Our robotics laboratory studies machines that travel by changing their own shape.
For experiments and demonstrations we need a reconfigurable linkage rolling robot that one person can carry.

1. Build five a year, all alike.
2. On a smooth floor or a firm mat it drives forwards and back in a straight line, at 0.2 m/s or more. It needn't steer.
3. By changing shape alone, it goes over from one end of its body to the other, in both directions.
4. Fully stretched, it is at least twice as long as when fully folded. The change takes no more than 2 s.
5. In its slimmest shape it drives through an opening 150 mm square.
6. In every shape it fits inside our 600 mm cubic test frame.
7. It weighs no more than 2.5 kg. It carries no payload.
8. It runs on 7.4 V lithium polymer packs, with an XT30 plug on the main one, to suit our chargers. One charge gives 15 minutes of mixed running.
9. It works by radio, without a tether. A stop control on the body, reachable from outside, cuts every drive. Loss of radio does the same.
10. It works indoors, in dry rooms at 10 to 35 °C.
11. A failed floor drive can be exchanged with hand tools, without rewiring the robot.
12. The maker is a small prototype workshop with machining, sheet work, welding and several kinds of 3D printing. Its regular suppliers do castings, mouldings, springs, gears, circuit boards, coatings and standard parts.

---

## What the shape changes ask for

Two hubs joined by folding legs give a body that shortens, widens and goes over. If all the legs bend alike, the hubs stay parallel on one line and the body has a single freedom. That is enough, since steering isn't asked for.

The hardest lift starts from straight legs on the floor. As the lowest knee turns, the body turns half as far about its hip. Its centre, 220 mm away, therefore rises 110 mm per radian of knee: 2.1 kg × 9.81 × 0.110 m = 2.3 N m. Straight legs are a dead centre, so the other knees can't help.

## Legs, knees and floor drives

| Choice | Option | Result |
|---|---|---|
| Legs | **Four, at 90°** | 126 mm square when straight |
| | Three, same hip radius | About 143 mm wide in a 150 mm opening; a triangular hub takes only a 59 mm square board |
| Shape drive | **A servo in each knee** | Whichever leg is down can start the lift |
| | One servo | Three of the four legs can't start from straight |
| | Hips driven too | Eight more 68 g servos bring 2.1 kg to 2.64 kg: too heavy |
| Floor drive | **Motorised rollers on the hip axes** | The motors lie inside the rollers |
| | Motorised knee wheels | The servo fills the link, so the 24 mm motors go outside its inner strips; at a 50 mm hip radius neighbouring ones meet when the legs are straight |

Each of the eight links can be the one on the floor, so there are eight rollers.

## Link length, hip radius and fold

Links are 220 mm between axes. The knees work from 40° to 180°.

- **Stretched:** 440 mm between the hip planes plus 2 × 39 mm of hub gives 518 mm.
- **Folded:** 150 + 78 = 228 mm long, and 2 × (50 + 220 sin 70° + 13) = 540 mm across the knee wheels.
- **Hip radius 50 mm:** this leaves 73.6 mm between opposite rollers, for a 64 mm board and a 70 mm battery cradle. With straight legs, neighbouring knee axles still miss each other.

The outer strips of both links share a plane. The far one ends in a 6 mm radius centred 20 mm from the knee. At 40° the gap is 20 sin 40° − 12 = 0.9 mm; at 37° they would touch. The controller therefore stops at 40°.

## Ladders that carry the knee torque

Each link is a ladder of four 12 × 2 mm strips with M3 rungs and acetal spacers. The far link's inner strips hold the servo case, 33 mm apart. The near link's stand 42 mm apart and hold the servo's horn and idler discs.

Only the horn side takes torque. At the 3.9 N m stall, one near strip sees at most 3,900 / 47 mm³ = 83 MPa at a rung hole. Sideways knocks matter more: flatwise, the same section has only 5.9 mm³. Over the 81 mm between rungs, taken as held at both ends, 7075-T6 yields at about 8 × 5.9 × 500 / 81 = 290 N, against 160 N for 6061. Carbon laminate would be lighter, but the mass limit doesn't call for it, and aluminium can be laser-cut.

## A roller that is also a hip

A 26 mm drum turns round a stationary gearmotor. Its fixed axle ends in an M4 stud, keyed by a flat in the link. The axle nut clamps strip, sleeve and the 6800 bearing's inner ring against a shoulder, which locates the roller. At the other end a 684 bearing has 0.5 mm of float on the hip pin, so errors in ladder width put no thrust on the motor.

The hub's cheeks swing on the same axis, in bronze bushes on 6.44 mm steel journals. Stretched on its shell, the tyre stands 0.2 mm higher than the knee wheels, so a straight leg bears on both its driven rollers.

## Torque, axis by axis

| Axis | Needed | Available |
|---|---|---|
| Knee, from straight | 2.3 N m | 3.9 N m stall, 1.3 N m rated |
| Roller, taking 5% rolling resistance | 1 N × 13.2 mm = 0.013 N m | 0.04 N m rated |
| Hip, knee wheel | passive | none |

The knee exceeds its rated torque only briefly, at the start of a lift. The servo's 450:1 metal gears see that load too. The ball bearings of rollers and wheels carry at most the 21 N weight, plus landing knocks. The hip bushes also keep the hubs parallel: 21 N × 0.22 m over their 63 mm spacing is about 73 N, so they are sized for 100 N.

## Materials and processes for five a year

No mould or die pays at this number.

| Pieces | Material | Process and what it asks |
|---|---|---|
| Strips | 7075-T6, 2 mm | Laser-cut, anodised; flat, with all features through |
| Hub plates | 7075-T6, 3 mm | Milled; blind slots locate the cheeks |
| Cheeks | 6061-T6 | Milled, bushes pressed in |
| Roller shells | 6061-T6 | Turned; bearing seats to N7 |
| Motor carriers | 7075-T6 | Turned and milled; open cradle and lead groove |
| Sleeves, hip pins, stub axles | Stainless 303 | Turned |
| Balance weight | Stainless 303 | Sawn from bar, drilled and tapped |
| Hip bushes / wheel collars | Phosphor bronze / brass C360 | Turned |
| Knee wheels, spacers | Acetal | Turned |
| Tyres | TPU | Sawn tube, ends rounded |
| Domes, battery cradle | PA12 | Powder printed; ribs and wells cost no tooling |
| Battery pad | Foam | Laser-cut |
| Three circuit boards | FR4 | Etched and soldered |

Servos, gearmotors, bearings, batteries, stop switches, connectors and fasteners are bought. The strip spacing and hole pattern follow the servo that is bought.

## Power, stop and leads

The 1.5 Ah drive pack sits in the near hub, opposite the boards, for balance. It feeds a 15 A fuse. Four stalled servos draw 12 A and eight limited rollers 8 × 0.35 = 2.8 A, together 14.8 A. A separate 250 mAh pack feeds the logic.

A latching stop button sits in a well of each dome, below the surface that touches the floor. The far one opens the switch that feeds every drive. The controller's run line opens the same switch when radio is lost. The near one opens a second switch, on the fuse board, which cuts the same feed at its source; so it needs no leads along a leg.

One button wouldn't do: when the robot lies with bent knees on the link that it leans towards, it faces the floor, out of a finger's reach. The two lean 23° to opposite sides, so one of them always faces sideways or up.

Leads follow the inner strips, bow across the inside of the knees and arch over the hips. Each roller has a plug at its hip.

## Building and exchanging

1. Build each roller, then hang it under its hub plate between two cheeks.
2. Screw the balance weight to the far hub plate, then fit domes with their stop buttons, boards and battery.
3. Build each leg around its servo, leaving the motor-side strips off.
4. Hang the legs on the far hub, closing each link with its motor-side strip. Close them on the near hub in the same way, then fit the knee nuts.
5. Lay and tie the leads, plug in the drive pack last, and trim the servos until their currents match.

To exchange a roller, cut one tie and unplug it. Undo the axle nut and hip screw, take off the link's outer strips, then undo the cheek screws. On a near link the knee nuts come off too.

## Check against the brief

- **Five a year:** met; no piece needs a mould or die.
- **0.2 m/s:** met by calculation at 7.4 V. 190 rpm on a 26.4 mm tyre gives 0.26 m/s free, about 0.24 m/s loaded. Under that load 0.2 m/s needs about 6.3 V at the motor, so the controller's low-battery limit must be set above that.
- **Floor or mat:** to be tested on both. It drives forwards and back with the knees at 80° to 180°. Roller and wheels have parallel axes, but how straight it runs must be measured. The hub plate clears the floor by about 2 mm at 94°, but the dome by under 0.5 mm at 80°. If either rubs on the mat, the least driving angle must go up.
- **Going over both ways:** to be tested both ways. The torque suffices. Without a balance weight and the near stop button, the centre of mass would lie an estimated 1 mm to the near side of the straight knee; one direction would be harder, and from rest the heavier near end would stay down as the legs fold. The weight in the far hub, 235 mm from the knees, balances this: 2,100 g × 1 mm / 235 mm = 9 g, plus 17 g against the near stop button, together 26 g with its screws. Its height is to be corrected on the first robot's own balance. Even then chance picks the end from rest, so the controller halts the knees at 176° and lets the body's swing carry it over. The centre must rise 58 mm × (1 − cos 2°) = 0.035 mm, which takes 0.7 mJ; at an inertia of about 0.05 kg m² that is a swing of 10°/s. Knees that straighten at 60°/s turn the body at 30°/s.
- **Twice the length:** met, 518 / 228 = 2.3.
- **Within 2 s:** to be tested. At the hardest load the servo still turns at about 90°/s, so 140° takes 1.6 s.
- **150 mm opening:** met, 126 mm.
- **600 mm frame:** met, 540 mm at most.
- **2.5 kg:** met by estimate, about 2.1 kg.
- **7.4 V packs, XT30:** met; both packs are 2S, and the main one has an XT30 lead.
- **15 minutes:** to be tested. Taking an average of 1 A for each servo, with two rollers at 0.35 A, gives 1.5 / 4.7 h = 19 minutes. The logic pack lasts 30 minutes even at 0.5 A.
- **Radio and stop:** to be tested on the first robot. The circuit provides for both, and with a button in each dome one is always within reach.
- **Dry rooms, 10 to 35 °C:** met for dry rooms; the drives are unsealed, which suits dry rooms only. That covers dryness; the temperature isn't shown yet. How warm servos, gearmotors and packs get in 15 minutes at 35 °C has to be measured against their makers' limits.
- **Exchange of a drive:** to be tested; the harness stays in place, but the freed link must be swung aside against its unpowered servo.

Weak spots: the robot tips sideways at about 10° in its usual driving shape, and someone must then set it up again. It can't choose another leg by itself. The knees have no brakes, so it may sag when stopped. The folding strips can pinch, so press the stop before lifting it. Guards at the knees and hips would foul the rollers and strips, and neighbouring legs also close on each other along their whole length. The controller therefore moves the knees only while the operator holds down a key on the radio control, and halts them when it is let go. A barrier must keep onlookers out of reach. Both points stay open: the laboratory has still to be asked whether it can provide the barrier, and whether it accepts setting a tipped robot up by hand.

design.py (build123d, millimetres) builds the pieces and their assembly, and ends with product, the parts list, where each made piece names the folder of its shop programs. Its other words: bodies: what moves as one, the first standing still; joins: how the copies of a body hold; joints: a tree, each at 0 in the pose drawn; loops: pins that close a linkage; rolls: how it runs on the floor; cables: drawn only; order: each copy with the way it comes from, and how far; show: about six seconds of the product at work; along: threaded on before the wire is fixed; yearly: how many are made in a year; spec: the ratings, loads, sizes and flows of such a product; drives: what moves each axis; tolerances: datums, sizes and fits that matter, by piece. Part 1 of 2:

FILE: design.py
"""Multi-mode octahedral rolling robot: two domed hubs, four folding legs, eight drive rollers."""
import math

from build123d import *


# ---- Linkage: a four-sided Sarrus linkage, which keeps the hubs parallel
LEG_COUNT = 4
LINK = 220                      # hip axis to knee axis
HIP_RADIUS = 50                 # hub centre to hip axis
KNEE_ANGLE = 94                 # between the two links of a leg, as it stands
KNEE_LEAST, KNEE_MOST = 40, 180  # limits set in the controller; straight, a leg stands on both its rollers
SPLAY = 90 - KNEE_ANGLE / 2     # between a link and the line through both hubs
HALF_HEIGHT = LINK * math.cos(math.radians(SPLAY))

# ---- Links. X runs from the hip to the knee, Z along the hinges, Y toward the robot's middle
STRIP_WIDTH, STRIP_THICK = 12, 2
STRIP_CORNER, STRIP_BLEND = 3, 8
OUTER_Z, NEAR_INNER_Z, FAR_INNER_Z = 35.5, 21, 16.5     # inside faces of the strips
OUTSIDE_Z = OUTER_Z + STRIP_THICK
FULL_RUNGS = (18, 180)
SHORT_RUNGS = (59, 140)
RUNGS = sorted(FULL_RUNGS + SHORT_RUNGS)
INNER_START = 14                # the inner strips stop just short of the roller
FAR_OUTER_END = 206             # and the far outer strips short of the near ones
PAD_START, PAD_END = 187, 213   # the far inner strip widens to carry the servo
SPACER_D, SPACER_BREAK = 7, 0.3
SPACER_THREAD = 8               # a long spacer is tapped at one end, and holds its tie rod
M16_HOLE, M2_HOLE, M25_HOLE, M3_HOLE, M4_HOLE = 1.8, 2.2, 2.7, 3.2, 4.1
PRINTED_HOLE = 2.9              # for M2.5
CUT_PLAY = 0.1                  # a side, in a laser-cut hole
LEAD_IN = 0.3
END_CHAMFER = 0.5               # on thread ends and the roller shell
SLIP = 0.04                     # comes off a shaft that is slid in
RUN, RING_SLIP = 0.06, 0.01     # come off a journal, and off the seat of a standing inner ring
PRESS = 0.03                    # goes on a shaft that is pressed in
BIG_GRIP, SMALL_GRIP, PLASTIC_SEAT = 0.015, 0.01, 0.05   # come off a bore that grips a ball bearing

# ---- Knee servo: standard width, a shaft on both sides, 25-tooth spline, disc horn with M3 on 14 mm
SERVO_NOSE, SERVO_TAIL, SERVO_WIDTH, SERVO_CORNER = 8, 32, 20, 2.5
SERVO_BAND = (-7.5, 4.5)        # the aluminium middle case, between the back cover and the deeper gear cover
SERVO_SCREWS = [(x, y) for x in (-14, -25) for y in (-7, 7)]
SERVO_THREAD_DEPTH = 6
CASE_CORNERS = [(x, side * SERVO_WIDTH / 2) for x in (SERVO_NOSE, -SERVO_TAIL) for side in (-1, 1)]
CASE_SCREWS = [(x - math.copysign(SERVO_CORNER, x), y - math.copysign(SERVO_CORNER, y)) for x, y in CASE_CORNERS]
CASE_RECESS, CASE_SCREW_D, CASE_SCREW_LENGTH = 2, 1.6, 10       # the screws that close the case sit in its corners
GROMMET, GROMMET_Z = (1, 3, 5), -10.5                           # where the lead leaves the nose
SPLINE_D, SPLINE_ROOT, SPLINE_TEETH, SPLINE_TOP = 5.9, 5.4, 25, 19.5
PIVOT_D = 6                     # rear pivot
HORN_D, HORN_THICK, HORN_CIRCLE, HORN_HOLES = 20, 4, 14, 4
HORN_Z = NEAR_INNER_Z - HORN_THICK
HORN_GAP = 1

# ---- Knee wheel and its stub axle, along Z from the near inner strip's outside face
STUB_Z = NEAR_INNER_Z + STRIP_THICK
STUB_FLANGE_D, STUB_FLANGE = 21, 2
STUB_PILOT_D, STUB_PILOT, STUB_POCKET_D = 8, 1.5, 6.2
STUB_SHOULDER_D, STUB_TIP, STUB_THREAD = 6, 22, 8
WHEEL_D, WHEEL_WIDTH, WHEEL_START, WHEEL_EDGE = 26, 8.5, 3, 1.5
TREAD_GROOVE, TREAD_DEPTH, TREAD_PITCH = 0.8, 0.5, 2.6
TREADS = [WHEEL_START + (WHEEL_WIDTH + side * TREAD_PITCH) / 2 for side in (-1, 1)]
WHEEL_DISH_D, WHEEL_DISH, WHEEL_LIP_D = 21, 1.2, 10.5
WHEEL_BEARING, WHEEL_BEARING_Z = (4, 13, 5, 6.9), 5.5           # 624: bore, outside, width, inner ring
WHEEL_SEAT_D, WHEEL_SEAT_END = WHEEL_BEARING[1] - PLASTIC_SEAT, WHEEL_BEARING_Z + WHEEL_BEARING[2]
STAKE, STAKE_GROOVE_D = 0.5, 14.4                               # the lip that is hot-staked over the bearing
COLLAR = OUTER_Z - STUB_Z - WHEEL_SEAT_END
WASHER_D, WASHER_BORE, WASHER_THICK = 9, 4.3, 0.8

# ---- Roller: a drum motor on the hip axis. Its axle stands still in the link; the drive end is +Z
ROLLER_D, ROLLER_HALF, TYRE_WALL, TYRE_EDGE = 26, 27, 2, 1
TYRE_GRIP = 0.5                 # the tyre is stretched this much over its shell
SET_SCREW_Z, TYRE_HOLE = 19.5, 4
SHELL_D = ROLLER_D - 2 * TYRE_WALL + TYRE_GRIP
SHELL_BORE, SHELL_FLOOR, SHELL_FUNNEL = 18, 15.5, 1             # the funnel leads the motor's shaft in
BIG_BEARING = (10, 19, 5, 12.9)                                 # 6800
SMALL_BEARING = (4, 9, 4, 5.6)                                  # 684
BIG_SEAT_D, SMALL_SEAT_D = BIG_BEARING[1] - BIG_GRIP, SMALL_BEARING[1] - SMALL_GRIP
BIG_SEAT_BAND, SMALL_SEAT_BAND = [-0.013, 0.008], [-0.009, 0.006]   # ISO 286 N7 on the bearings' outsides
SHELL_RELIEF_D, SHELL_RELIEF = 7, 0.5
MOTOR_WIDTH, MOTOR_THICK, MOTOR_GEARBOX, MOTOR_LENGTH = 12, 10, 9, 24   # N20 gearmotor
MOTOR_BOSS_D, MOTOR_BOSS, MOTOR_SCREWS, MOTOR_THREAD_DEPTH = 4, 0.7, 9, 2.2
MOTOR_SHAFT_D, MOTOR_SHAFT, MOTOR_FLAT, MOTOR_FLAT_START = 3, 10, 1, 2
MOTOR_FACE = 12
CARRIER_D, CARRIER_WALL, CARRIER_SLOT = 17, 1.5, 3.2
CRADLE_START, CARRIER_BACK, CARRIER_SHOULDER_D = -16, -21, 12
MOTOR_BED = -MOTOR_THICK / 2 - 0.1                              # clear of the motor, which is centred by its boss
SEAT_END = 0.2 - ROLLER_HALF                                    # short of the large bearing's face, so that it is clamped
LEAD_WAY, LEAD_WAY_FLOOR = 2.5, 2.2                             # an open groove takes the motor's lead under that bearing
AXLE_D, AXLE_FLAT, AXLE_END = 4, 1.5, -41.5                     # M4 stud with a flat
AXLE_FLAT_END, AXLE_THREAD_END = 0.3 - OUTER_Z, 1 - OUTER_Z
PIN_NECK_D, PIN_NECK, PIN_THREAD, PIN_DRILLED = 5, 1, 5, 6.2
PIN_FLOAT = 0.5                                                 # the small bearing slides this far on its pin
JOURNAL_D, AXLE_BREAK = 6.5, 0.15
SLEEVE_FLANGE_D, SLEEVE_FLANGE = 12, 1.8                        # between the large bearing and its cheek

# ---- Hub. Z points out of the robot from the plane of the four hips
PLATE_D, PLATE_Z, PLATE_THICK = 130, 7, 3
PLATE_TOP = PLATE_Z + PLATE_THICK
NOTCH_HALF, PLATE_CORNER, PLATE_BREAK = 29, 3, 0.5              # the ears' corners stay 2 inside the rollers' tread
NOTCH_START, PLATE_WINDOW = 38, 50
CHEEK_THICK, CHEEK_R, CHEEK_BACK = 5, 6.5, 13
CHEEK_SCREWS = (-9.5, 3.5)                                      # outward from the hip axis
CHEEK_MID = NOTCH_HALF + CHEEK_THICK / 2
CHEEK_THREAD, CHEEK_DRILLED = 3.6, 4.3
TONGUE_WIDTH, TONGUE_HEIGHT = 3.4, 1                            # a cheek's tongue fits a blind slot under the plate
TONGUE_X, TONGUE_SPAN = sum(CHEEK_SCREWS) / 2, CHEEK_SCREWS[1] - CHEEK_SCREWS[0]
BUSH_D, BUSH_FLANGE_D, BUSH_FLANGE = 8, 10, 1.1
DOME_D, DOME_HEIGHT, DOME_LIFT, DOME_WALL, DOME_RIM = 100, 25, 4, 2.4, 1
DOME_RISE, DOME_TOP = DOME_HEIGHT - DOME_RIM, DOME_LIFT + DOME_HEIGHT
DOME_BALL = ((DOME_D / 2) ** 2 + DOME_RISE ** 2) / (2 * DOME_RISE)
DOME_PITCH, DOME_HOLE = 52, 5
DOME_BOSS_D, DOME_SEAT, DOME_RIB = 10, 7, 1.6
POSTS = [(x * DOME_PITCH / 2, y * DOME_PITCH / 2) for x in (-1, 1) for y in (-1, 1)]

# ---- Balance weight, on the far hub plate inside the dome, opposite the stop button: 26 g with its screws
WEIGHT, WEIGHT_Y, WEIGHT_PITCH = (32, 11, 9.2), 31.5, 20
WEIGHT_THREAD, WEIGHT_DRILLED, M25_DRILL = 4.5, 6, 2.05

# ---- Stop buttons: a 16 mm panel switch in a well of each dome. The two lean to opposite sides, so one is always within reach.
# The well is no deeper than this, to keep the near switch's tags off the battery strap
STOP_LEAN, STOP_WELL_D, STOP_WELL, STOP_PANEL, STOP_WALL = 23, 22, 4.5, 3, 2
STOP_D, STOP_HOLE, STOP_LENGTH, STOP_THREAD, STOP_BEZEL_D, STOP_BEZEL = 16, 16.3, 20, 12, 18, 1.5
STOP_TAG, STOP_TAG_PITCH = (0.5, 2.8, 4), 5
BUTTON_D, BUTTON_TOP, BUTTON_LENGTH, BUTTON_TRAVEL = 12, 2, 7, 2.5
STOP_SEAT = Pos(0, 0, DOME_TOP - DOME_BALL) * Rot(STOP_LEAN, 0, 0) * Pos(0, 0, DOME_BALL - STOP_WELL)

# ---- Board stack, on the inner face of the far hub
BOARD_SIZE, BOARD_THICK, BOARD_CORNER = 64, 1.6, 3
CONTROL_WIDTH = 38
CONTROL_X = (BOARD_SIZE - CONTROL_WIDTH) / 2
CONTROL_POSTS = [(x, y * DOME_PITCH / 2) for x in (0, DOME_PITCH / 2) for y in (-1, 1)]
LOWER_POST, UPPER_POST, POST_FLATS, POST_STUD = 12, 11, 5, 6
DRIVER_TOP = LOWER_POST + BOARD_THICK
CONTROL_Z = DRIVER_TOP + UPPER_POST
SERVO_SOCKETS = [(-28, y) for y in (-16.8, -5.6, 16.8, 5.6)]        # JST XH, one for each leg
ROLLER_ROWS = (-13.5, -4.5, 13.5, 4.5)
ROLLER_SOCKETS = [(x, y) for x in (-20, -14) for y in ROLLER_ROWS]  # JST PH: far rollers, then near rollers
BATTERY_SOCKET, STACK_HEADER = (-13.5, -27), (27, 0)                # XT30; two rows of pins
STOP_SOCKET, LOGIC_SOCKET = (19, 0), (8, -28)                       # JST PH: under the driver board, on the control board
# Connectors: length, width, height of the socket, height with the plug in, pitch
JST_XH, JST_PH, XT30 = (9.9, 5.8, 7, 9.8, 2.5), (5.9, 4.5, 6, 8, 2), (10.2, 5.2, 10.7, 17, 5)
SOCKET_WALL, SOCKET_FLOOR, SOCKET_KEY, POWER_HOLE = 0.6, 1.5, 1.2, 1.8
STACK_PITCH, STACK_ROWS, STACK_PIN, STACK_PIN_LENGTH, STACK_SOCKET = 2.54, 14, 0.64, 6, 8.5

# ---- Battery, on the inner face of the near hub, opposite the boards
BATTERY_LENGTH, BATTERY_WIDTH, BATTERY_HEIGHT, BATTERY_EDGE = 66, 34, 17, 2
CRADLE_FLOOR, CRADLE_WALL, CRADLE_HEIGHT, CRADLE_PLAY, CRADLE_EAR = 3, 1.6, 9, 0.4, 10
PAD_THICK = 2
STRAP_WIDTH, STRAP_THICK, STRAP_GROOVE, STRAP_SLOT = 20, 1, 1.2, 4
FUSE_BOARD, FUSE_BOARD_Y = (62, 13), DOME_PITCH / 2                 # stands on two posts beside the battery
FUSE_POSTS = [(x * DOME_PITCH / 2, 0) for x in (-1, 1)]
FUSE_SOCKETS = [(-16, 0), (16, 0)]                                  # XT30, upright: from the battery, to the driver board
FUSE_STOP_SOCKET = (0, 4.2)                                         # JST PH, under the board, its pins clear of the fuse holder
FUSE_HOLDER, FUSE_BODY = (16, 6.7, 7.4), (10.9, 3.8, 8.8)           # mini blade fuse, ISO 8820-3 type F
FUSE_BLADE, FUSE_PITCH, FUSE_PINS = (2.8, 0.8, 7), 8.1, (9.9, 3.4)

# ---- Logic battery, under the strap of the lowest link
LOGIC_PACK, LOGIC_PACK_X, LOGIC_PACK_EDGE = (40, 13, 21), 115, 1
TAPE_WIDTH, TAPE_THICK = 20, 1  # hook tape on the pack meshes with the strap's loop face
LOGIC_BUNDLE = LOGIC_PACK[1] + 2 * TAPE_THICK

# ---- Harness
ROLLER_WIRE, SERVO_WIRE, BATTERY_WIRE, WIRE_GAP = 0.9, 1.2, 2.2, 0.05
LANE = 4.8                      # wires run beside the inner strips, this far off the rungs
LINK_STRAP_X = 121              # the strap round the logic battery and the lowest link's wires
LEAD_X, HIP_SOCKET_X = 3, 42    # a roller's short lead, and its socket inside the outer strip
TIE_X, TIE_WIDTH, TIE_THICK, TIE_HEAD = 80, 2.5, 0.9, 3.5

# ---- Standard parts: head diameter and height, or width across flats and height
PAN = {1.6: (3.2, 1.3), 2: (4, 1.6), 2.5: (5, 2.1), 3: (5.6, 2.4)}
BUTTON = {2: (3.5, 1.3), 3: (5.7, 1.65)}
CAP = {2.5: (4.5, 2.5)}
NUT = {2.5: (5, 2), 3: (5.5, 2.4), 4: (7, 3.2), 16: (19, 3)}
LOCK_NUT_HEIGHT, SET_SCREW_LENGTH, TIE_ROD = 5, 6, 81

ON_FACE = (Align.CENTER, Align.CENTER, Align.MIN)
UNDER_FACE = (Align.CENTER, Align.CENTER, Align.MAX)


def turned(outline):
    """A round piece about Z from its half section, given as (diameter, z) corners."""
    with BuildPart() as piece:
        with BuildSketch(Plane.XZ):
            Polygon(*[(d / 2, z) for d, z in outline], align=None)
        revolve(axis=Axis.Z)
    return piece.part


def sleeve(bore, outside, length, edge):
    """The half section of a plain sleeve with its outside edges broken."""
    return [(bore, 0), (outside - 2 * edge, 0), (outside, edge), (outside, length - edge),
            (outside - 2 * edge, length), (bore, length)]


# ======== Links

def outer_strip(length, motor_side, reaches_knee):
    with BuildPart() as strip:
        with BuildSketch():
            with Locations((length / 2, 0)):
                SlotCenterToCenter(length, STRIP_WIDTH)
            with Locations(*[(x, 0) for x in RUNGS]):
                Circle(M3_HOLE / 2, mode=Mode.SUBTRACT)
            if reaches_knee:
                with Locations((LINK, 0)):
                    Circle(WHEEL_BEARING[0] / 2 + CUT_PLAY, mode=Mode.SUBTRACT)
        extrude(amount=STRIP_THICK)
        with BuildSketch():
            if motor_side:      # a D-hole clocks the roller's axle
                Circle(AXLE_D / 2 + CUT_PLAY)
                with Locations((AXLE_FLAT + CUT_PLAY, 0)):
                    Rectangle(AXLE_D, AXLE_D, align=(Align.MIN, Align.CENTER), mode=Mode.SUBTRACT)
            else:
                Circle(M3_HOLE / 2)
        extrude(amount=STRIP_THICK, mode=Mode.SUBTRACT)
    return strip.part


def make_near_motor_strip():
    return outer_strip(LINK, motor_side=True, reaches_knee=True)


def make_near_pin_strip():
    return outer_strip(LINK, motor_side=False, reaches_knee=True)


def make_far_motor_strip():
    return outer_strip(FAR_OUTER_END - STRIP_WIDTH / 2, motor_side=True, reaches_knee=False)


def make_far_pin_strip():
    return outer_strip(FAR_OUTER_END - STRIP_WIDTH / 2, motor_side=False, reaches_knee=False)


def corners_between(sketch, x0, x1):
    return sketch.vertices().filter_by_position(Axis.X, x0, x1)


def make_near_inner_strip():
    with BuildPart() as strip:
        with BuildSketch() as outline:
            with Locations((INNER_START, 0)):
                Rectangle(LINK - INNER_START, STRIP_WIDTH, align=(Align.MIN, Align.CENTER))
            with Locations((LINK, 0)):
                Circle(HORN_D / 2)
            fillet(corners_between(outline, LINK - HORN_D, LINK), STRIP_BLEND)
            fillet(corners_between(outline, 0, RUNGS[0]), STRIP_CORNER)
        extrude(amount=STRIP_THICK)
        with Locations(*[(x, 0) for x in RUNGS]):
            Hole(M3_HOLE / 2)
        with Locations((LINK, 0)):
            Hole(STUB_PILOT_D / 2 + CUT_PLAY)
            with PolarLocations(HORN_CIRCLE / 2, HORN_HOLES, 45):
                Hole(M3_HOLE / 2)
    return strip.part


def make_far_inner_strip():
    flare = PAD_START - (SERVO_WIDTH - STRIP_WIDTH)
    side = [(INNER_START, STRIP_WIDTH / 2), (flare, STRIP_WIDTH / 2), (PAD_START, SERVO_WIDTH / 2), (PAD_END, SERVO_WIDTH / 2)]
    with BuildPart() as strip:
        with BuildSketch() as outline:
            Polygon(*[(x, -y) for x, y in side], *side[::-1], align=None)
            fillet(corners_between(outline, flare - 1, PAD_START + 1), STRIP_BLEND)
            fillet(corners_between(outline, 0, RUNGS[0]), STRIP_CORNER)
            with Locations((LINK, 0)):
                Circle(HORN_D / 2 + HORN_GAP, mode=Mode.SUBTRACT)
        extrude(amount=STRIP_THICK)
        with Locations(*[(x, 0) for x in RUNGS]):
            Hole(M3_HOLE / 2)
        with Locations(*[(LINK + x, y) for x, y in SERVO_SCREWS]):
            Hole(M2_HOLE / 2)
    return strip.part


def spacer(length, tapped=0):
    """The bore has a lead-in at each end, for the screw or rod that it is slid on."""
    top = 3 if tapped else M3_HOLE
    step = [(top, length - tapped), (M3_HOLE, length - tapped)] if tapped else []
    mouth = M3_HOLE + 2 * LEAD_IN
    return turned([*sleeve(mouth, SPACER_D, length, SPACER_BREAK), (top, length - (mouth - top) / 2), *step, (M3_HOLE, LEAD_IN)])


def make_near_short_spacer():
    return spacer(OUTER_Z - NEAR_INNER_Z - STRIP_THICK)


def make_far_short_spacer():
    return spacer(OUTER_Z - FAR_INNER_Z - STRIP_THICK)


def make_near_long_spacer():
    return spacer(2 * NEAR_INNER_Z, SPACER_THREAD)


def make_far_long_spacer():
    return spacer(2 * FAR_INNER_Z, SPACER_THREAD)


# ======== Knee

def servo_case(z0, z1):
    with BuildPart() as case:
        with BuildSketch(Plane.XY.offset(z0)):
            with Locations(((SERVO_NOSE - SERVO_TAIL) / 2, 0)):
                RectangleRounded(SERVO_NOSE + SERVO_TAIL, SERVO_WIDTH, SERVO_CORNER)
        extrude(amount=z1 - z0)
    return case.part


def make_servo_gear_cover():
    with BuildPart() as cover:
        add(servo_case(SERVO_BAND[1], FAR_INNER_Z))
        with BuildSketch(Plane.XY.offset(FAR_INNER_Z)):
            with Locations(*CASE_CORNERS):
                RectangleRounded(2 * (SERVO_CORNER + CASE_RECESS), 2 * (SERVO_CORNER + CASE_RECESS), CASE_RECESS)
        extrude(amount=-CASE_RECESS, mode=Mode.SUBTRACT)
        with Locations((0, 0, FAR_INNER_Z)):
            Hole(PIVOT_D / 2)
            with Locations(*SERVO_SCREWS):
                Hole(1, SERVO_THREAD_DEPTH)
            with Locations(*CASE_SCREWS):
                Hole(CASE_SCREW_D / 2)
    return cover.part


def make_servo_middle_case():
    return servo_case(*SERVO_BAND)


def make_servo_back_cover():
    with BuildPart() as cover:
        add(servo_case(-FAR_INNER_Z, SERVO_BAND[0]))
        with Locations((SERVO_NOSE, 0, GROMMET_Z)):
            Box(*GROMMET, align=(Align.MIN, Align.CENTER, Align.CENTER))
        with Locations(Plane.XY.offset(-FAR_INNER_Z).rotated((180, 0, 0))):
            with Locations(*SERVO_SCREWS):
                Hole(1, SERVO_THREAD_DEPTH)
            Cylinder(PIVOT_D / 2 - SLIP / 2, NEAR_INNER_Z - FAR_INNER_Z - 0.5, align=ON_FACE)
            Cylinder(PIVOT_D / 2 + 1, HORN_Z - FAR_INNER_Z - 0.1, align=ON_FACE)
    return cover.part


def spline():
    with BuildSketch() as teeth:
        Polygon(*[Vector((SPLINE_ROOT if k % 2 else SPLINE_D) / 2, 0).rotate(Axis.Z, 180 * k / SPLINE_TEETH)
                  for k in range(2 * SPLINE_TEETH)], align=None)
    return teeth.sketch


def make_servo_output():
    with BuildPart() as shaft:
        extrude(spline().moved(Pos(0, 0, FAR_INNER_Z)), amount=SPLINE_TOP - FAR_INNER_Z)
        with Locations((0, 0, FAR_INNER_Z)):
            Cylinder(PIVOT_D / 2 - SLIP / 2, FAR_INNER_Z - SERVO_BAND[1] - 0.1, align=UNDER_FACE)
        with Locations((0, 0, SPLINE_TOP)):
            Hole(1.5, SERVO_THREAD_DEPTH)
    return shaft.part


def servo_disc(bore):
    with BuildPart() as disc:
        add(turned([(d, HORN_Z + z) for d, z in sleeve(bore, HORN_D, HORN_THICK, LEAD_IN)]))
        with PolarLocations(HORN_CIRCLE / 2, HORN_HOLES, 45):
            Cylinder(1.5, NEAR_INNER_Z, align=ON_FACE, mode=Mode.SUBTRACT)
    return disc.part


def make_servo_horn():
    with BuildPart() as horn:
        add(servo_disc(M3_HOLE))
        extrude(spline(), amount=SPLINE_TOP, mode=Mode.SUBTRACT)
    return horn.part


def make_servo_idler():
    return servo_disc(PIVOT_D)


def make_stub_axle():
    pilot, shaft = STUB_PILOT_D, WHEEL_BEARING[0] - RING_SLIP
    with BuildPart() as axle:
        add(turned([(0, 0), (STUB_POCKET_D, 0), (STUB_POCKET_D, -STUB_PILOT), (pilot - 2 * LEAD_IN, -STUB_PILOT),
                    (pilot, LEAD_IN - STUB_PILOT), (pilot, 0), (STUB_FLANGE_D, 0), (STUB_FLANGE_D, STUB_FLANGE - LEAD_IN),
                    (STUB_FLANGE_D - 2 * LEAD_IN, STUB_FLANGE), (STUB_SHOULDER_D, STUB_FLANGE), (STUB_SHOULDER_D, WHEEL_BEARING_Z),
                    (shaft, WHEEL_BEARING_Z), (shaft, STUB_TIP - END_CHAMFER), (shaft - 2 * END_CHAMFER, STUB_TIP), (0, STUB_TIP)]))
        with PolarLocations(HORN_CIRCLE / 2, HORN_HOLES, 45):
            Hole(M3_HOLE / 2)
    return axle.part


def make_knee_wheel(staked=True):
    inside, outside, seat, mouth = WHEEL_START, WHEEL_START + WHEEL_WIDTH, WHEEL_SEAT_D, WHEEL_SEAT_END + STAKE
    lead_in = [(seat + 2 * LEAD_IN, mouth), (seat, mouth - LEAD_IN)]
    lip = [(STAKE_GROOVE_D + 2 * STAKE, mouth), (STAKE_GROOVE_D, WHEEL_SEAT_END), (STAKE_GROOVE_D - 2 * STAKE, mouth),
           (seat - 2 * STAKE, mouth), (seat - 2 * STAKE, WHEEL_SEAT_END), (seat, WHEEL_SEAT_END)]
    with BuildPart() as wheel:
        add(turned([(WHEEL_DISH_D, inside), (WHEEL_D, inside), (WHEEL_D, outside), (WHEEL_DISH_D, outside),
                    (WHEEL_DISH_D, mouth), *(lip if staked else lead_in),
                    (seat, WHEEL_BEARING_Z), (WHEEL_LIP_D, WHEEL_BEARING_Z), (WHEEL_LIP_D, inside + WHEEL_DISH),
                    (WHEEL_DISH_D, inside + WHEEL_DISH)]))
        fillet(wheel.edges().filter_by(GeomType.CIRCLE).group_by(SortBy.RADIUS)[-1], WHEEL_EDGE)
        with BuildSketch(Plane.XZ):
            with Locations(*[(WHEEL_D / 2, z) for z in TREADS]):
                Rectangle(2 * TREAD_DEPTH, TREAD_GROOVE)
        revolve(axis=Axis.Z, mode=Mode.SUBTRACT)
    return wheel.part


def make_wheel_collar():
    return turned([(M4_HOLE, 0), (STUB_SHOULDER_D, 0), (STUB_SHOULDER_D, COLLAR), (M4_HOLE, COLLAR)])


# ======== Roller

def make_roller_tyre():
    # Drawn as it is cut; stretched on its shell it stands 0.2 higher
    with BuildPart() as tyre:
        Cylinder(ROLLER_D / 2, 2 * ROLLER_HALF)
        fillet(tyre.edges().filter_by(GeomType.CIRCLE), TYRE_EDGE)
        Hole(ROLLER_D / 2 - TYRE_WALL)
        with Locations(Plane.YZ.offset(ROLLER_D / 2) * Pos(0, SET_SCREW_Z)):
            Hole(TYRE_HOLE / 2, ROLLER_D / 2)
    return tyre.part


def make_roller_shell():
    big, small, end = BIG_SEAT_D, SMALL_SEAT_D, ROLLER_HALF
    big_stop, small_stop = BIG_BEARING[2] - end, end - SMALL_BEARING[2]
    with BuildPart() as shell:
        add(turned([(big + 2 * LEAD_IN, -end), (SHELL_D - 2 * END_CHAMFER, -end), (SHELL_D, END_CHAMFER - end),
                    (SHELL_D, end - END_CHAMFER), (SHELL_D - 2 * END_CHAMFER, end),
                    (small + 2 * LEAD_IN, end), (small, end - LEAD_IN), (small, small_stop), (SHELL_RELIEF_D, small_stop),
                    (SHELL_RELIEF_D, small_stop - SHELL_RELIEF), (MOTOR_SHAFT_D, small_stop - SHELL_RELIEF),
                    (MOTOR_SHAFT_D, SHELL_FLOOR + SHELL_FUNNEL), (MOTOR_SHAFT_D + 2 * SHELL_FUNNEL, SHELL_FLOOR),
                    (SHELL_BORE, SHELL_FLOOR), (SHELL_BORE, big_stop), (big, big_stop), (big, LEAD_IN - end)]))
        with Locations(Plane.YZ.offset(SHELL_D / 2) * Pos(0, SET_SCREW_Z)):
            Hole(1.5, SHELL_D / 2)
    return shell.part


def make_motor_carrier():
    """The roller's fixed axle, with a cradle for the gearmotor and an open groove for its lead."""
    front, stud, seat = MOTOR_FACE + CARRIER_WALL, AXLE_D - RING_SLIP, BIG_BEARING[0] - RING_SLIP
    seat_stop = BIG_BEARING[2] - ROLLER_HALF
    with BuildPart() as carrier:
        add(turned([(0, AXLE_END), (stud - 2 * END_CHAMFER, AXLE_END), (stud, AXLE_END + END_CHAMFER), (stud, SEAT_END),
                    (seat - 2 * LEAD_IN, SEAT_END), (seat, SEAT_END + LEAD_IN), (seat, seat_stop), (CARRIER_SHOULDER_D, seat_stop),
                    (CARRIER_SHOULDER_D, CARRIER_BACK), (CARRIER_D, CARRIER_BACK), (CARRIER_D, front), (0, front)]))
        open_side = (Align.MIN, Align.CENTER, Align.MIN)
        with Locations((MOTOR_BED, 0, CRADLE_START)):
            Box(CARRIER_D, CARRIER_D, MOTOR_FACE - CRADLE_START, align=open_side, mode=Mode.SUBTRACT)
        with Locations((0, 0, MOTOR_FACE)):
            Box(CARRIER_D, CARRIER_SLOT, CARRIER_WALL, align=open_side, mode=Mode.SUBTRACT)
        with Locations((LEAD_WAY_FLOOR, 0, SEAT_END)):
            Box(CARRIER_D, LEAD_WAY, CRADLE_START - SEAT_END, align=open_side, mode=Mode.SUBTRACT)
        with Locations((AXLE_FLAT, 0, AXLE_END)):
            Box(AXLE_D, AXLE_D, AXLE_FLAT_END - AXLE_END, align=open_side, mode=Mode.SUBTRACT)
        with Locations((0, 0, front)):
            Hole(MOTOR_BOSS_D / 2, CARRIER_WALL)
            with GridLocations(0, MOTOR_SCREWS, 1, 2):
                Hole(M16_HOLE / 2, CARRIER_WALL)
    return carrier.part


def make_axle_sleeve():
    """The hip's journal on the motor side. The axle nut clamps strip, sleeve and the large bearing's inner ring against the
    carrier's shoulder, so that bearing locates the roller. The motor's lead leaves through the notch in the flange."""
    journal, face, back, mouth = JOURNAL_D - RUN, -ROLLER_HALF, -ROLLER_HALF - SLEEVE_FLANGE, AXLE_D + 2 * LEAD_IN
    with BuildPart() as journal_sleeve:
        add(turned([(AXLE_D, -OUTER_Z), (journal - 2 * AXLE_BREAK, -OUTER_Z), (journal, AXLE_BREAK - OUTER_Z), (journal, back),
                    (SLEEVE_FLANGE_D, back), (SLEEVE_FLANGE_D, face), (mouth, face), (AXLE_D, face - LEAD_IN)]))
        with Locations((0, 0, back)):
            Box(SLEEVE_FLANGE_D, LEAD_WAY, SLEEVE_FLANGE, align=(Align.MIN, Align.CENTER, Align.MIN), mode=Mode.SUBTRACT)
    return journal_sleeve.part


def make_gearmotor():
    with BuildPart() as motor:
        Box(MOTOR_THICK, MOTOR_WIDTH, MOTOR_GEARBOX, align=UNDER_FACE)
        with BuildSketch(Plane.XY.offset(-MOTOR_LENGTH)):
            Circle(MOTOR_WIDTH / 2)
            Rectangle(MOTOR_THICK, MOTOR_WIDTH, mode=Mode.INTERSECT)
        extrude(amount=MOTOR_LENGTH - MOTOR_GEARBOX)
        Cylinder(MOTOR_BOSS_D / 2 - SLIP / 2, MOTOR_BOSS, align=ON_FACE)
        chamfer(motor.edges().sort_by(Axis.Z)[-1], AXLE_BREAK)
        Hole(MOTOR_SHAFT_D / 2, MOTOR_GEARBOX / 2)
        Cylinder(MOTOR_SHAFT_D / 2, MOTOR_BOSS, align=ON_FACE, mode=Mode.SUBTRACT)
        with GridLocations(0, MOTOR_SCREWS, 1, 2):
            Hole(0.8, MOTOR_THREAD_DEPTH)
    return motor.part


def make_gearmotor_shaft():
    with BuildPart() as shaft:
        with Locations((0, 0, MOTOR_SHAFT)):
            Cylinder(MOTOR_SHAFT_D / 2 - SLIP / 2, MOTOR_SHAFT + MOTOR_GEARBOX / 2 - 0.1, align=UNDER_FACE)
        chamfer(shaft.edges().sort_by(Axis.Z)[-1], LEAD_IN)
        with Locations((MOTOR_FLAT, 0, MOTOR_FLAT_START)):
            Box(MOTOR_SHAFT_D, MOTOR_SHAFT_D, MOTOR_SHAFT, align=(Align.MIN, Align.CENTER, Align.MIN), mode=Mode.SUBTRACT)
    return shaft.part


def make_hip_pin():
    """The hip's journal on the drive side. Its shoulder stands off the small bearing, so the ladder's width puts no thrust on the roller."""
    journal, seat, shoulder = JOURNAL_D - RUN, SMALL_BEARING[0] - RING_SLIP, ROLLER_HALF + PIN_FLOAT
    tip, neck = shoulder - SMALL_BEARING[2], ROLLER_HALF + PIN_NECK
    return turned([(0, tip), (seat - 2 * LEAD_IN, tip), (seat, tip + LEAD_IN), (seat, shoulder), (PIN_NECK_D, shoulder),
                   (PIN_NECK_D, neck), (journal, neck + END_CHAMFER), (journal, OUTER_Z - LEAD_IN), (journal - 2 * LEAD_IN, OUTER_Z),
                   (3, OUTER_Z), (3, OUTER_Z - PIN_THREAD), (2.5, OUTER_Z - PIN_THREAD), (2.5, OUTER_Z - PIN_DRILLED),
                   (0, OUTER_Z - PIN_DRILLED - 0.75)])


# ======== Hub

def make_hub_plate():
    with BuildPart() as plate:
        with BuildSketch() as outline:
            Circle(PLATE_D / 2)
            with PolarLocations(NOTCH_START, LEG_COUNT):
                Rectangle(PLATE_D / 2, 2 * NOTCH_HALF, align=(Align.MIN, Align.CENTER), mode=Mode.SUBTRACT)
            fillet(outline.vertices(), PLATE_CORNER)
        extrude(amount=PLATE_THICK)
        chamfer(plate.faces().sort_by(Axis.Z)[-1].edges(), PLATE_BREAK)
        with BuildSketch():
            with PolarLocations(HIP_RADIUS + TONGUE_X, LEG_COUNT):
                with GridLocations(0, 2 * CHEEK_MID, 1, 2):
                    SlotCenterToCenter(TONGUE_SPAN, TONGUE_WIDTH)
        extrude(amount=TONGUE_HEIGHT, mode=Mode.SUBTRACT)
        Hole(PLATE_WINDOW / 2)
        with Locations((0, WEIGHT_Y)):      # for the balance weight; both plates are alike
            with GridLocations(WEIGHT_PITCH, 0, 2, 1):
                Hole(M25_HOLE / 2)
        with Locations(*POSTS):
            Hole(M25_HOLE / 2)
        with PolarLocations(HIP_RADIUS, LEG_COUNT):
            with Locations(*[(x, side * CHEEK_MID) for x in CHEEK_SCREWS for side in (-1, 1)]):
                Hole(M2_HOLE / 2)
    return plate.part


def make_cheek():
    """Carries one end of a hip under the hub plate. X points outward, Y to the plate."""
    with BuildPart() as cheek:
        with BuildSketch():
            Circle(CHEEK_R)
            with Locations((-CHEEK_BACK, PLATE_Z)):
                Rectangle(CHEEK_BACK + CHEEK_R, PLATE_Z, align=(Align.MIN, Align.MAX))
            heel = CHEEK_R * CHEEK_R / CHEEK_BACK
            Polygon((-CHEEK_BACK, 0), (-heel, -math.sqrt(CHEEK_R ** 2 - heel ** 2)), (0, 0), align=None)
        extrude(amount=CHEEK_THICK / 2, both=True)
        Hole(BUSH_D / 2)
        chamfer(cheek.edges().filter_by(GeomType.CIRCLE).group_by(SortBy.RADIUS)[0], LEAD_IN)
        top = Plane((0, PLATE_Z, 0), x_dir=(1, 0, 0), z_dir=(0, 1, 0))
        with BuildSketch(top):
            with Locations((TONGUE_X, 0)):
                SlotCenterToCenter(TONGUE_SPAN, TONGUE_WIDTH - RUN)
        extrude(amount=TONGUE_HEIGHT)
        chamfer(cheek.faces().sort_by(Axis.Y)[-1].edges(), LEAD_IN)
        with Locations(top.offset(TONGUE_HEIGHT)):
            with Locations(*[(x, 0) for x in CHEEK_SCREWS]):
                CounterBoreHole(0.8, 1, CHEEK_THREAD, CHEEK_DRILLED)
    return cheek.part


def make_hip_bush():
    outside = BUSH_D + PRESS
    return turned([(JOURNAL_D, -CHEEK_THICK), (outside - 2 * LEAD_IN, -CHEEK_THICK), (outside, LEAD_IN - CHEEK_THICK), (outside, 0),
                   (BUSH_FLANGE_D, 0), (BUSH_FLANGE_D, BUSH_FLANGE), (JOURNAL_D, BUSH_FLANGE)])


def dome_shell():
    """A ribbed shell that stands on four bosses, clear of the rollers. Z is 0 on the hub plate."""
    ball, top = DOME_BALL, DOME_TOP
    with BuildPart(mode=Mode.PRIVATE) as skin:
        with BuildSketch(Plane.XZ):
            with Locations((0, top - ball)):
                Circle(ball)
            with Locations((0, DOME_LIFT)):
                Rectangle(DOME_D / 2, top, align=(Align.MIN, Align.MIN), mode=Mode.INTERSECT)
        revolve(axis=Axis.Z)
    with BuildPart(mode=Mode.PRIVATE) as room:
        with BuildSketch(Plane.XZ):
            with Locations((0, top - ball)):
                Circle(ball - DOME_WALL)
            with Locations((0, DOME_LIFT)):
                Rectangle(DOME_D / 2 - 2 * DOME_WALL, top, align=(Align.MIN, Align.MIN), mode=Mode.INTERSECT)
        revolve(axis=Axis.Z)
        with Locations(*POSTS):
            Cylinder(DOME_BOSS_D / 2, top, align=ON_FACE, mode=Mode.SUBTRACT)
        with PolarLocations(0, 2, 45, 180):
            Box(DOME_D, DOME_RIB, top, align=ON_FACE, mode=Mode.SUBTRACT)
    with BuildPart() as dome:
        add(skin.part)
        add(room.part, mode=Mode.SUBTRACT)
        with Locations(*POSTS):
            Cylinder(DOME_BOSS_D / 2, DOME_LIFT, align=ON_FACE)
            with Locations((0, 0, top)):
                CounterBoreHole(PRINTED_HOLE / 2, DOME_HOLE / 2, top - DOME_SEAT)
    return dome.part


def make_stop_dome():
    """A hub's dome. The stop button lies in a well, below the face that the robot rolls on"""
    with BuildPart() as dome:
        add(dome_shell())
        with Locations(STOP_SEAT):
            with Locations((0, 0, -STOP_PANEL)):
                Cylinder(STOP_WELL_D / 2 + STOP_WALL, STOP_PANEL + STOP_WELL - STOP_WALL, align=ON_FACE)
            Cylinder(STOP_WELL_D / 2, 2 * STOP_WELL, align=ON_FACE, mode=Mode.SUBTRACT)
            Hole(STOP_HOLE / 2, STOP_PANEL)
    return dome.part


def make_stop_switch():
    floor = BUTTON_TOP - BUTTON_LENGTH - BUTTON_TRAVEL
    with BuildPart() as switch:
        add(turned([(0, -STOP_LENGTH), (STOP_D - 2 * END_CHAMFER, -STOP_LENGTH), (STOP_D, END_CHAMFER - STOP_LENGTH), (STOP_D, 0),
                    (STOP_BEZEL_D, 0), (STOP_BEZEL_D, STOP_BEZEL - END_CHAMFER), (STOP_BEZEL_D - 2 * END_CHAMFER, STOP_BEZEL),
                    (BUTTON_D, STOP_BEZEL), (BUTTON_D, floor), (0, floor)]))
        with Locations((0, 0, -STOP_LENGTH)):
            with GridLocations(STOP_TAG_PITCH, 0, 2, 1):
                Box(*STOP_TAG, align=UNDER_FACE)
    return switch.part


def make_stop_button():
    with BuildPart() as button:
        with Locations((0, 0, BUTTON_TOP)):
            Cylinder((BUTTON_D - RUN) / 2, BUTTON_LENGTH, align=UNDER_FACE)
        chamfer(button.edges().sort_by(Axis.Z)[-1], LEAD_IN)
    return button.part


def make_balance_weight():
    """Its height is corrected on the first robot's own balance."""
    with BuildPart() as weight:
        Box(*WEIGHT, align=ON_FACE)
        chamfer(weight.faces().sort_by(Axis.Z)[-1].edges(), PLATE_BREAK)
        with GridLocations(WEIGHT_PITCH, 0, 2, 1):
            Cylinder(1.25, WEIGHT_THREAD, align=ON_FACE, mode=Mode.SUBTRACT)
            Cylinder(M25_DRILL / 2, WEIGHT_DRILLED, align=ON_FACE, mode=Mode.SUBTRACT)
    return weight.part


# ======== Boards and battery

def bare_board(width, depth, centre, holes):
    with BuildPart() as board:
        with BuildSketch():
            with Locations((centre, 0)):
                RectangleRounded(width, depth, BOARD_CORNER)
        extrude(amount=BOARD_THICK)
        with Locations(*holes):
            Hole(M25_HOLE / 2)
    return board.part


def make_driver_board():
    with BuildPart() as board:
        add(bare_board(BOARD_SIZE, BOARD_SIZE, 0, sorted(set(POSTS + CONTROL_POSTS))))
        with Locations(BATTERY_SOCKET):
            with GridLocations(XT30[-1], 0, 2, 1):
                Hole(POWER_HOLE / 2)
    return board.part


def make_control_board():
    return bare_board(CONTROL_WIDTH, BOARD_SIZE, CONTROL_X, CONTROL_POSTS)


def make_fuse_board():
    with BuildPart() as board:
        add(bare_board(*FUSE_BOARD, 0, FUSE_POSTS))
        with Locations(*FUSE_SOCKETS):
            with GridLocations(XT30[-1], 0, 2, 1):
                Hole(POWER_HOLE / 2)
        with GridLocations(*FUSE_PINS, 2, 2):
            Hole(POWER_HOLE / 2)
    return board.part


def make_fuse_holder():
    width, thick, length = FUSE_BLADE
    with BuildPart() as holder:
        Box(*FUSE_HOLDER, align=ON_FACE)
        with Locations((0, 0, FUSE_HOLDER[2])):
            with GridLocations(FUSE_PITCH, 0, 2, 1):
                Box(width, thick - PRESS, length, align=UNDER_FACE, mode=Mode.SUBTRACT)
    return holder.part


def make_fuse():
    with BuildPart() as fuse:
        Box(*FUSE_BODY, align=ON_FACE)
        chamfer(fuse.faces().sort_by(Axis.Z)[-1].edges(), LEAD_IN)
        with GridLocations(FUSE_PITCH, 0, 2, 1):
            Box(*FUSE_BLADE, align=UNDER_FACE)
    return fuse.part


def make_lower_post():
    with BuildPart() as post:
        with BuildSketch():
            RegularPolygon(POST_FLATS / 2, 6, major_radius=False)
        extrude(amount=LOWER_POST)
        Hole(1.25)
    return post.part


def make_upper_post():
    with BuildPart() as post:
        with BuildSketch():
            RegularPolygon(POST_FLATS / 2, 6, major_radius=False)
        extrude(amount=UPPER_POST)
        Cylinder(1.25, POST_STUD, align=UNDER_FACE)
        with Locations((0, 0, UPPER_POST)):
            Hole(1.25, POST_STUD)
    return post.part


def make_stack_socket():
    with BuildPart() as strip:
        Box(2 * STACK_PITCH, STACK_ROWS * STACK_PITCH, STACK_SOCKET, align=ON_FACE)
        with Locations((0, 0, STACK_SOCKET)):
            with GridLocations(STACK_PITCH, STACK_PITCH, 2, STACK_ROWS):
                Box(STACK_PIN - PRESS, STACK_PIN, STACK_PIN_LENGTH + 0.5, align=UNDER_FACE, mode=Mode.SUBTRACT)
    return strip.part


def make_stack_header():
    with BuildPart() as strip:
        Box(2 * STACK_PITCH, STACK_ROWS * STACK_PITCH, UPPER_POST - STACK_SOCKET, align=ON_FACE)
        with GridLocations(STACK_PITCH, STACK_PITCH, 2, STACK_ROWS):
            Box(STACK_PIN, STACK_PIN, STACK_PIN_LENGTH, align=UNDER_FACE)
    return strip.part


def plug_section(connector, grip=0):
    """What goes into a socket, with the rib that keys it."""
    length, width = connector[:2]
    with BuildSketch() as section:
        Rectangle(length - 2 * SOCKET_WALL + grip, width - 2 * SOCKET_WALL + grip)
        Rectangle(SOCKET_KEY, width / 2, align=(Align.CENTER, Align.MIN))
    return section.sketch


def socket(connector):
    length, width, height = connector[:3]
    with BuildPart() as shroud:
        Box(length, width, height, align=ON_FACE)
        extrude(plug_section(connector).moved(Pos(0, 0, SOCKET_FLOOR)), amount=height, mode=Mode.SUBTRACT)
    return shroud.part


def plug(connector):
    length, width, height, mated = connector[:4]
    with BuildPart() as housing:
        extrude(plug_section(connector, PRESS).moved(Pos(0, 0, SOCKET_FLOOR)), amount=height - SOCKET_FLOOR)
        with Locations((0, 0, height)):
            Box(length, width, mated - height, align=ON_FACE)
        chamfer(housing.faces().sort_by(Axis.Z)[-1].edges(), LEAD_IN)
    return housing.part


def make_battery_cradle():
    length, width = BATTERY_LENGTH + 2 * CRADLE_PLAY, BATTERY_WIDTH + 2 * CRADLE_PLAY
    with BuildPart() as cradle:
        with BuildSketch():
            RectangleRounded(length + 2 * CRADLE_WALL, width + 2 * CRADLE_WALL, BATTERY_EDGE + CRADLE_WALL)
        extrude(amount=CRADLE_HEIGHT)
        with BuildSketch():
            with GridLocations(DOME_PITCH, 0, 2, 1):
                SlotCenterToCenter(DOME_PITCH, CRADLE_EAR, rotation=90)
        extrude(amount=CRADLE_FLOOR)
        with BuildSketch(Plane.XY.offset(CRADLE_FLOOR)):
            RectangleRounded(length, width, BATTERY_EDGE)
        extrude(amount=CRADLE_HEIGHT, mode=Mode.SUBTRACT)
        Box(STRAP_WIDTH + 1, BATTERY_WIDTH, STRAP_GROOVE, align=ON_FACE, mode=Mode.SUBTRACT)
        with GridLocations(0, BATTERY_WIDTH + STRAP_SLOT, 1, 2):    # the strap comes up beside the battery
            Box(STRAP_WIDTH + 1, STRAP_SLOT, CRADLE_HEIGHT, align=ON_FACE, mode=Mode.SUBTRACT)
        with Locations(*POSTS):
            Hole(PRINTED_HOLE / 2)
    return cradle.part


def make_battery_pad():
    with BuildPart() as pad:
        with BuildSketch():
            RectangleRounded(BATTERY_LENGTH, BATTERY_WIDTH, BATTERY_EDGE)
        extrude(amount=PAD_THICK)
    return pad.part


def make_battery():
    with BuildPart() as pack:
        Box(BATTERY_LENGTH, BATTERY_WIDTH, BATTERY_HEIGHT, align=ON_FACE)
        fillet(pack.edges().filter_by(Axis.Z), BATTERY_EDGE)
    return pack.part


def make_logic_battery():
    with BuildPart() as pack:
        Box(*LOGIC_PACK)
        fillet(pack.edges().filter_by(Axis.X), LOGIC_PACK_EDGE)
    return pack.part


def make_hook_tape():
    """Folded round the logic battery's end, and stuck to both faces under the strap."""
    length, thick, _ = LOGIC_PACK
    start = LINK_STRAP_X - STRAP_WIDTH / 2 - LOGIC_PACK_X
    with BuildPart() as tape:
        with BuildSketch() as fold:
            with Locations((start, 0)):
                Rectangle(length / 2 + TAPE_THICK - start, LOGIC_BUNDLE, align=(Align.MIN, Align.CENTER))
            fillet(fold.vertices().group_by(Axis.X)[-1], TAPE_THICK)
            Rectangle(length, thick, mode=Mode.SUBTRACT)
        extrude(amount=TAPE_WIDTH / 2, both=True)
    return tape.part


def band(*quarter):
    """A strap drawn tight round a bundle; the corners are those of one quarter of it."""
    half = [*quarter, *[(-x, y) for x, y in quarter[::-1]]]
    with BuildPart() as strap:
        with BuildSketch(mode=Mode.PRIVATE) as held:
            Polygon(*half, *[(-x, -y) for x, y in half], align=None)
        with BuildSketch():
            add(offset(held.sketch, STRAP_THICK, mode=Mode.PRIVATE))
            add(held.sketch, mode=Mode.SUBTRACT)
        extrude(amount=STRAP_WIDTH / 2, both=True)
    return strap.part


BUNDLE = CRADLE_FLOOR - STRAP_GROOVE + PAD_THICK + BATTERY_HEIGHT


def make_battery_strap():
    return band((BUNDLE / 2, BATTERY_WIDTH / 2))


def make_link_strap():
    """The logic battery stands proud of the strips' edges, so the strap bears on its hook tape."""
    return band((FAR_INNER_Z + STRIP_THICK, STRIP_WIDTH / 2), (TAPE_WIDTH / 2, LOGIC_BUNDLE / 2))


def half_bundle(wire, count):
    return (count * (wire + WIRE_GAP) + WIRE_GAP) / 2


def cable_tie(head_x, *corners):
    """Drawn tight round a bundle with these corners."""
    with BuildPart() as tie:
        with BuildSketch(mode=Mode.PRIVATE) as held:
            Polygon(*corners, align=None)
        with BuildSketch():
            add(offset(held.sketch, TIE_THICK, mode=Mode.PRIVATE))
            add(held.sketch, mode=Mode.SUBTRACT)
            with Locations((head_x, 0)):
                Rectangle(TIE_HEAD, TIE_HEAD, align=(Align.MIN, Align.CENTER))
        extrude(amount=TIE_WIDTH / 2, both=True)
    return tie.part


def lead_tie(*bundles):
    """Round an inner strip and the bundles (wire, count) that lie side by side on its inside face. X points away from the wires."""
    depth, edge = 2 * sum(half_bundle(*bundle) for bundle in bundles), STRIP_WIDTH / 2
    return cable_tie(STRIP_THICK, (0, -edge), (STRIP_THICK, -edge), (STRIP_THICK, edge), (-depth, edge), (-depth, LANE - bundles[0][0]))


def make_hip_tie():
    """Round an outer strip and the socket that lies on its inside face. X points away from the strip."""
    top, side, edge = JST_PH[1], JST_PH[0] / 2, STRIP_WIDTH / 2
    return cable_tie(top, (-STRIP_THICK, -edge), (0, -edge), (top, -side), (top, side), (0, edge), (-STRIP_THICK, edge))


# ======== Standard parts

def screw(heads, d, length):
    head, height = heads[d]
    with BuildPart() as bolt:
        Cylinder(head / 2, height, align=ON_FACE)
        fillet(bolt.edges().sort_by(Axis.Z)[-1], height * (0.1 if heads is CAP else 0.8 if heads is BUTTON else 0.55))
        Cylinder(d / 2, length, align=UNDER_FACE)
        chamfer(bolt.edges().sort_by(Axis.Z)[0], 0.12 * d)
        with BuildSketch(Plane.XY.offset(height)):
            if heads is PAN:
                with PolarLocations(0, 2, 0, 180):
                    Rectangle(0.5 * head, 0.22 * d)
            else:
                RegularPolygon(0.35 * d, 6, major_radius=False)
        extrude(amount=-0.6 * height, mode=Mode.SUBTRACT)
    return bolt.part


def nut(d, locking=False):
    flats, height = NUT[d]
    with BuildPart() as hexagon:
        with BuildSketch():
            RegularPolygon(flats / 2, 6, major_radius=False)
        extrude(amount=height)
        if locking:
            Cylinder(0.47 * flats, LOCK_NUT_HEIGHT, align=ON_FACE)
            fillet(hexagon.edges().sort_by(Axis.Z)[-1], 0.6)
        Hole(d / 2)
    return hexagon.part


def make_set_screw():
    with BuildPart() as grub:
        Cylinder(1.5, SET_SCREW_LENGTH, align=UNDER_FACE)
        chamfer(grub.edges().sort_by(Axis.Z)[0], 0.36)
        with BuildSketch():
            RegularPolygon(0.75, 6, major_radius=False)
        extrude(amount=-2, mode=Mode.SUBTRACT)
    return grub.part


def make_tie_rod():
    with BuildPart() as rod:
        Cylinder(1.5, TIE_ROD, align=UNDER_FACE)
        chamfer(rod.edges().filter_by(GeomType.CIRCLE), 0.36)
    return rod.part


def make_washer():
    return turned([(WASHER_BORE, 0), (WASHER_D, 0), (WASHER_D, WASHER_THICK), (WASHER_BORE, WASHER_THICK)])


def inner_ring(bearing):
    bore, _, width, ring = bearing
    return turned([(bore, 0), (ring, 0), (ring, width), (bore, width)])


def outer_ring(bearing):
    _, outside, width, ring = bearing
    return turned(sleeve(ring + 0.1, outside, width, LEAD_IN))


# ======== Frames. The robot lies on the far link of leg 1: on its roller and its two knee wheels

KNEE_RADIUS = HIP_RADIUS + LINK * math.sin(math.radians(SPLAY))
TILT = Rot(90 - SPLAY, 0, 0)
ROBOT = Pos(0, 0, WHEEL_D / 2 + KNEE_RADIUS * math.cos(math.radians(SPLAY))) * TILT
OVER = Rot(180, 0, 0)
SIDES = [Location(), OVER]
LEGS = [ROBOT * Rot(0, 0, 360 / LEG_COUNT * k - 90) for k in range(LEG_COUNT)]

HUBS = [ROBOT * turn * Pos(0, 0, HALF_HEIGHT) for turn in (OVER, Location())]      # far, near
HIPS = [leg * turn * Pos(HIP_RADIUS, 0, HALF_HEIGHT) for turn in (OVER, Location()) for leg in LEGS]
LINKS = [hip * Rot(-90, 0, 0) * Rot(0, 0, 90 - SPLAY) for hip in HIPS]
FAR, NEAR = LINKS[:LEG_COUNT], LINKS[LEG_COUNT:]
SERVOS = [link * Pos(LINK, 0, 0) for link in FAR]
CASES = [servo * OVER for servo in SERVOS]                  # the output faces the far link's motor side
KNEES = [link * Pos(LINK, 0, 0) for link in NEAR]
STUBS = [knee * side * Pos(0, 0, STUB_Z) for knee in KNEES for side in SIDES]
ROLLER_TURNS = (-90, 30, -90, -90, -145, -85, 90, -130)
ROLLERS = [link * Rot(0, 0, turn) for link, turn in zip(LINKS, ROLLER_TURNS)]
CHEEKS = [hip * Pos(0, side * CHEEK_MID, 0) * Rot(90, 0, 0) for hip in HIPS for side in (1, -1)]
DECK, BAY = (hub * Pos(0, 0, PLATE_Z) * OVER for hub in HUBS)    # inner faces of the far and near plates
SERVO_PORTS, ROLLER_PORTS = ([DECK * Pos(x, y, DRIVER_TOP) * Rot(0, 0, 90) for x, y in row] for row in (SERVO_SOCKETS, ROLLER_SOCKETS))
BATTERY_PORT = DECK * Pos(*BATTERY_SOCKET, DRIVER_TOP)
LOGIC_PORT = DECK * Pos(*LOGIC_SOCKET, CONTROL_Z + BOARD_THICK)
STOPS = [hub * Pos(0, 0, PLATE_TOP) * STOP_SEAT for hub in HUBS]
FUSE_DECK = BAY * Pos(0, FUSE_BOARD_Y, CRADLE_FLOOR + LOWER_POST + BOARD_THICK)     # top of the fuse board
STOP_PORTS = [DECK * Pos(*STOP_SOCKET, LOWER_POST) * OVER * Rot(0, 0, 90), FUSE_DECK * Pos(*FUSE_STOP_SOCKET, -BOARD_THICK) * OVER]
PACK_PORT, FEED_PORT = (FUSE_DECK * Pos(x, y) for x, y in FUSE_SOCKETS)
TIE, MOTOR_SIDE = Rot(0, -90, 0), Rot(0, 180, 0)
HIP_PORTS = [link * Pos(HIP_SOCKET_X, 0, JST_PH[1] / 2 - OUTER_Z) * TIE * Rot(0, 0, 90) for link in LINKS]
HIP_TIES = [link * Pos(HIP_SOCKET_X - JST_PH[2] / 2, 0, -OUTER_Z) * TIE for link in LINKS]
SERVO_TIES = [link * Pos(TIE_X, 0, FAR_INNER_Z) * TIE for link in FAR]
ROLLER_TIES = [link * Pos(TIE_X, 0, -NEAR_INNER_Z) * MOTOR_SIDE * TIE for link in NEAR]
BATTERY_TIES = [NEAR[0] * Pos(TIE_X, 0, NEAR_INNER_Z) * TIE, FAR[0] * Pos(TIE_X, 0, -FAR_INNER_Z) * MOTOR_SIDE * TIE]
HORN_SPOTS = PolarLocations(HORN_CIRCLE / 2, HORN_HOLES, 45).locations


def up(z):
    return Pos(0, 0, z)


if __name__ == "__main__":
    near_inner, far_inner = make_near_inner_strip(), make_far_inner_strip()
    near_motor, near_pin = make_near_motor_strip(), make_near_pin_strip()
    far_motor, far_pin = make_far_motor_strip(), make_far_pin_strip()
    near_short, far_short = make_near_short_spacer(), make_far_short_spacer()
    near_long, far_long = make_near_long_spacer(), make_far_long_spacer()
    tie_rod, near_screw, far_screw = make_tie_rod(), screw(PAN, 3, 20), screw(PAN, 3, 25)
    servo_screw, cheek_screw, motor_screw = screw(PAN, 2, 6), screw(BUTTON, 2, 5), screw(PAN, 1.6, 3)
    horn_screw, hip_screw = screw(BUTTON, 3, 8), screw(BUTTON, 3, 6)
    dome_screw, board_screw = screw(CAP, 2.5, 16), screw(PAN, 2.5, 6)
    rung_nut, knee_nut, axle_nut, small_nut = nut(3), nut(4, locking=True), nut(4), nut(2.5)
    gear_cover, middle_case, back_cover = make_servo_gear_cover(), make_servo_middle_case(), make_servo_back_cover()
    output, horn, idler = make_servo_output(), make_servo_horn(), make_servo_idler()
    case_screw = screw(PAN, CASE_SCREW_D, CASE_SCREW_LENGTH)
    stub_axle, wheel, collar, washer = make_stub_axle(), make_knee_wheel(), make_wheel_collar(), make_washer()
    tyre, shell, carrier, hip_pin = make_roller_tyre(), make_roller_shell(), make_motor_carrier(), make_hip_pin()
    gearmotor, motor_shaft, set_screw = make_gearmotor(), make_gearmotor_shaft(), make_set_screw()
    axle_sleeve, xt30_socket, xt30_plug = make_axle_sleeve(), socket(XT30), plug(XT30)
    plate, cheek, bush = make_hub_plate(), make_cheek(), make_hip_bush()
    stop_dome, stop_switch, stop_button, stop_nut = make_stop_dome(), make_stop_switch(), make_stop_button(), nut(STOP_D)
    lower_post, upper_post = make_lower_post(), make_upper_post()
    servo_socket, servo_plug, roller_socket, roller_plug = socket(JST_XH), plug(JST_XH), socket(JST_PH), plug(JST_PH)
    wheel_inner, wheel_outer = inner_ring(WHEEL_BEARING), outer_ring(WHEEL_BEARING)
    big_inner, big_outer = inner_ring(BIG_BEARING), outer_ring(BIG_BEARING)
    small_inner, small_outer = inner_ring(SMALL_BEARING), outer_ring(SMALL_BEARING)
    servo_tie, roller_tie = lead_tie((SERVO_WIRE, 3), (ROLLER_WIRE, 2)), lead_tie((ROLLER_WIRE, 2))
    battery_tie, hip_tie = lead_tie((BATTERY_WIRE, 2)), make_hip_tie()
    inner_faces = [FAR_INNER_Z] * LEG_COUNT + [NEAR_INNER_Z] * LEG_COUNT

    assembly = Compound(children=[
        *[link * side * up(FAR_INNER_Z) * far_inner for link in FAR for side in SIDES],  # Far inner strip
        *[link * up(-OUTSIDE_Z) * far_motor for link in FAR],  # Far motor strip
        *[link * up(OUTER_Z) * far_pin for link in FAR],  # Far pin strip
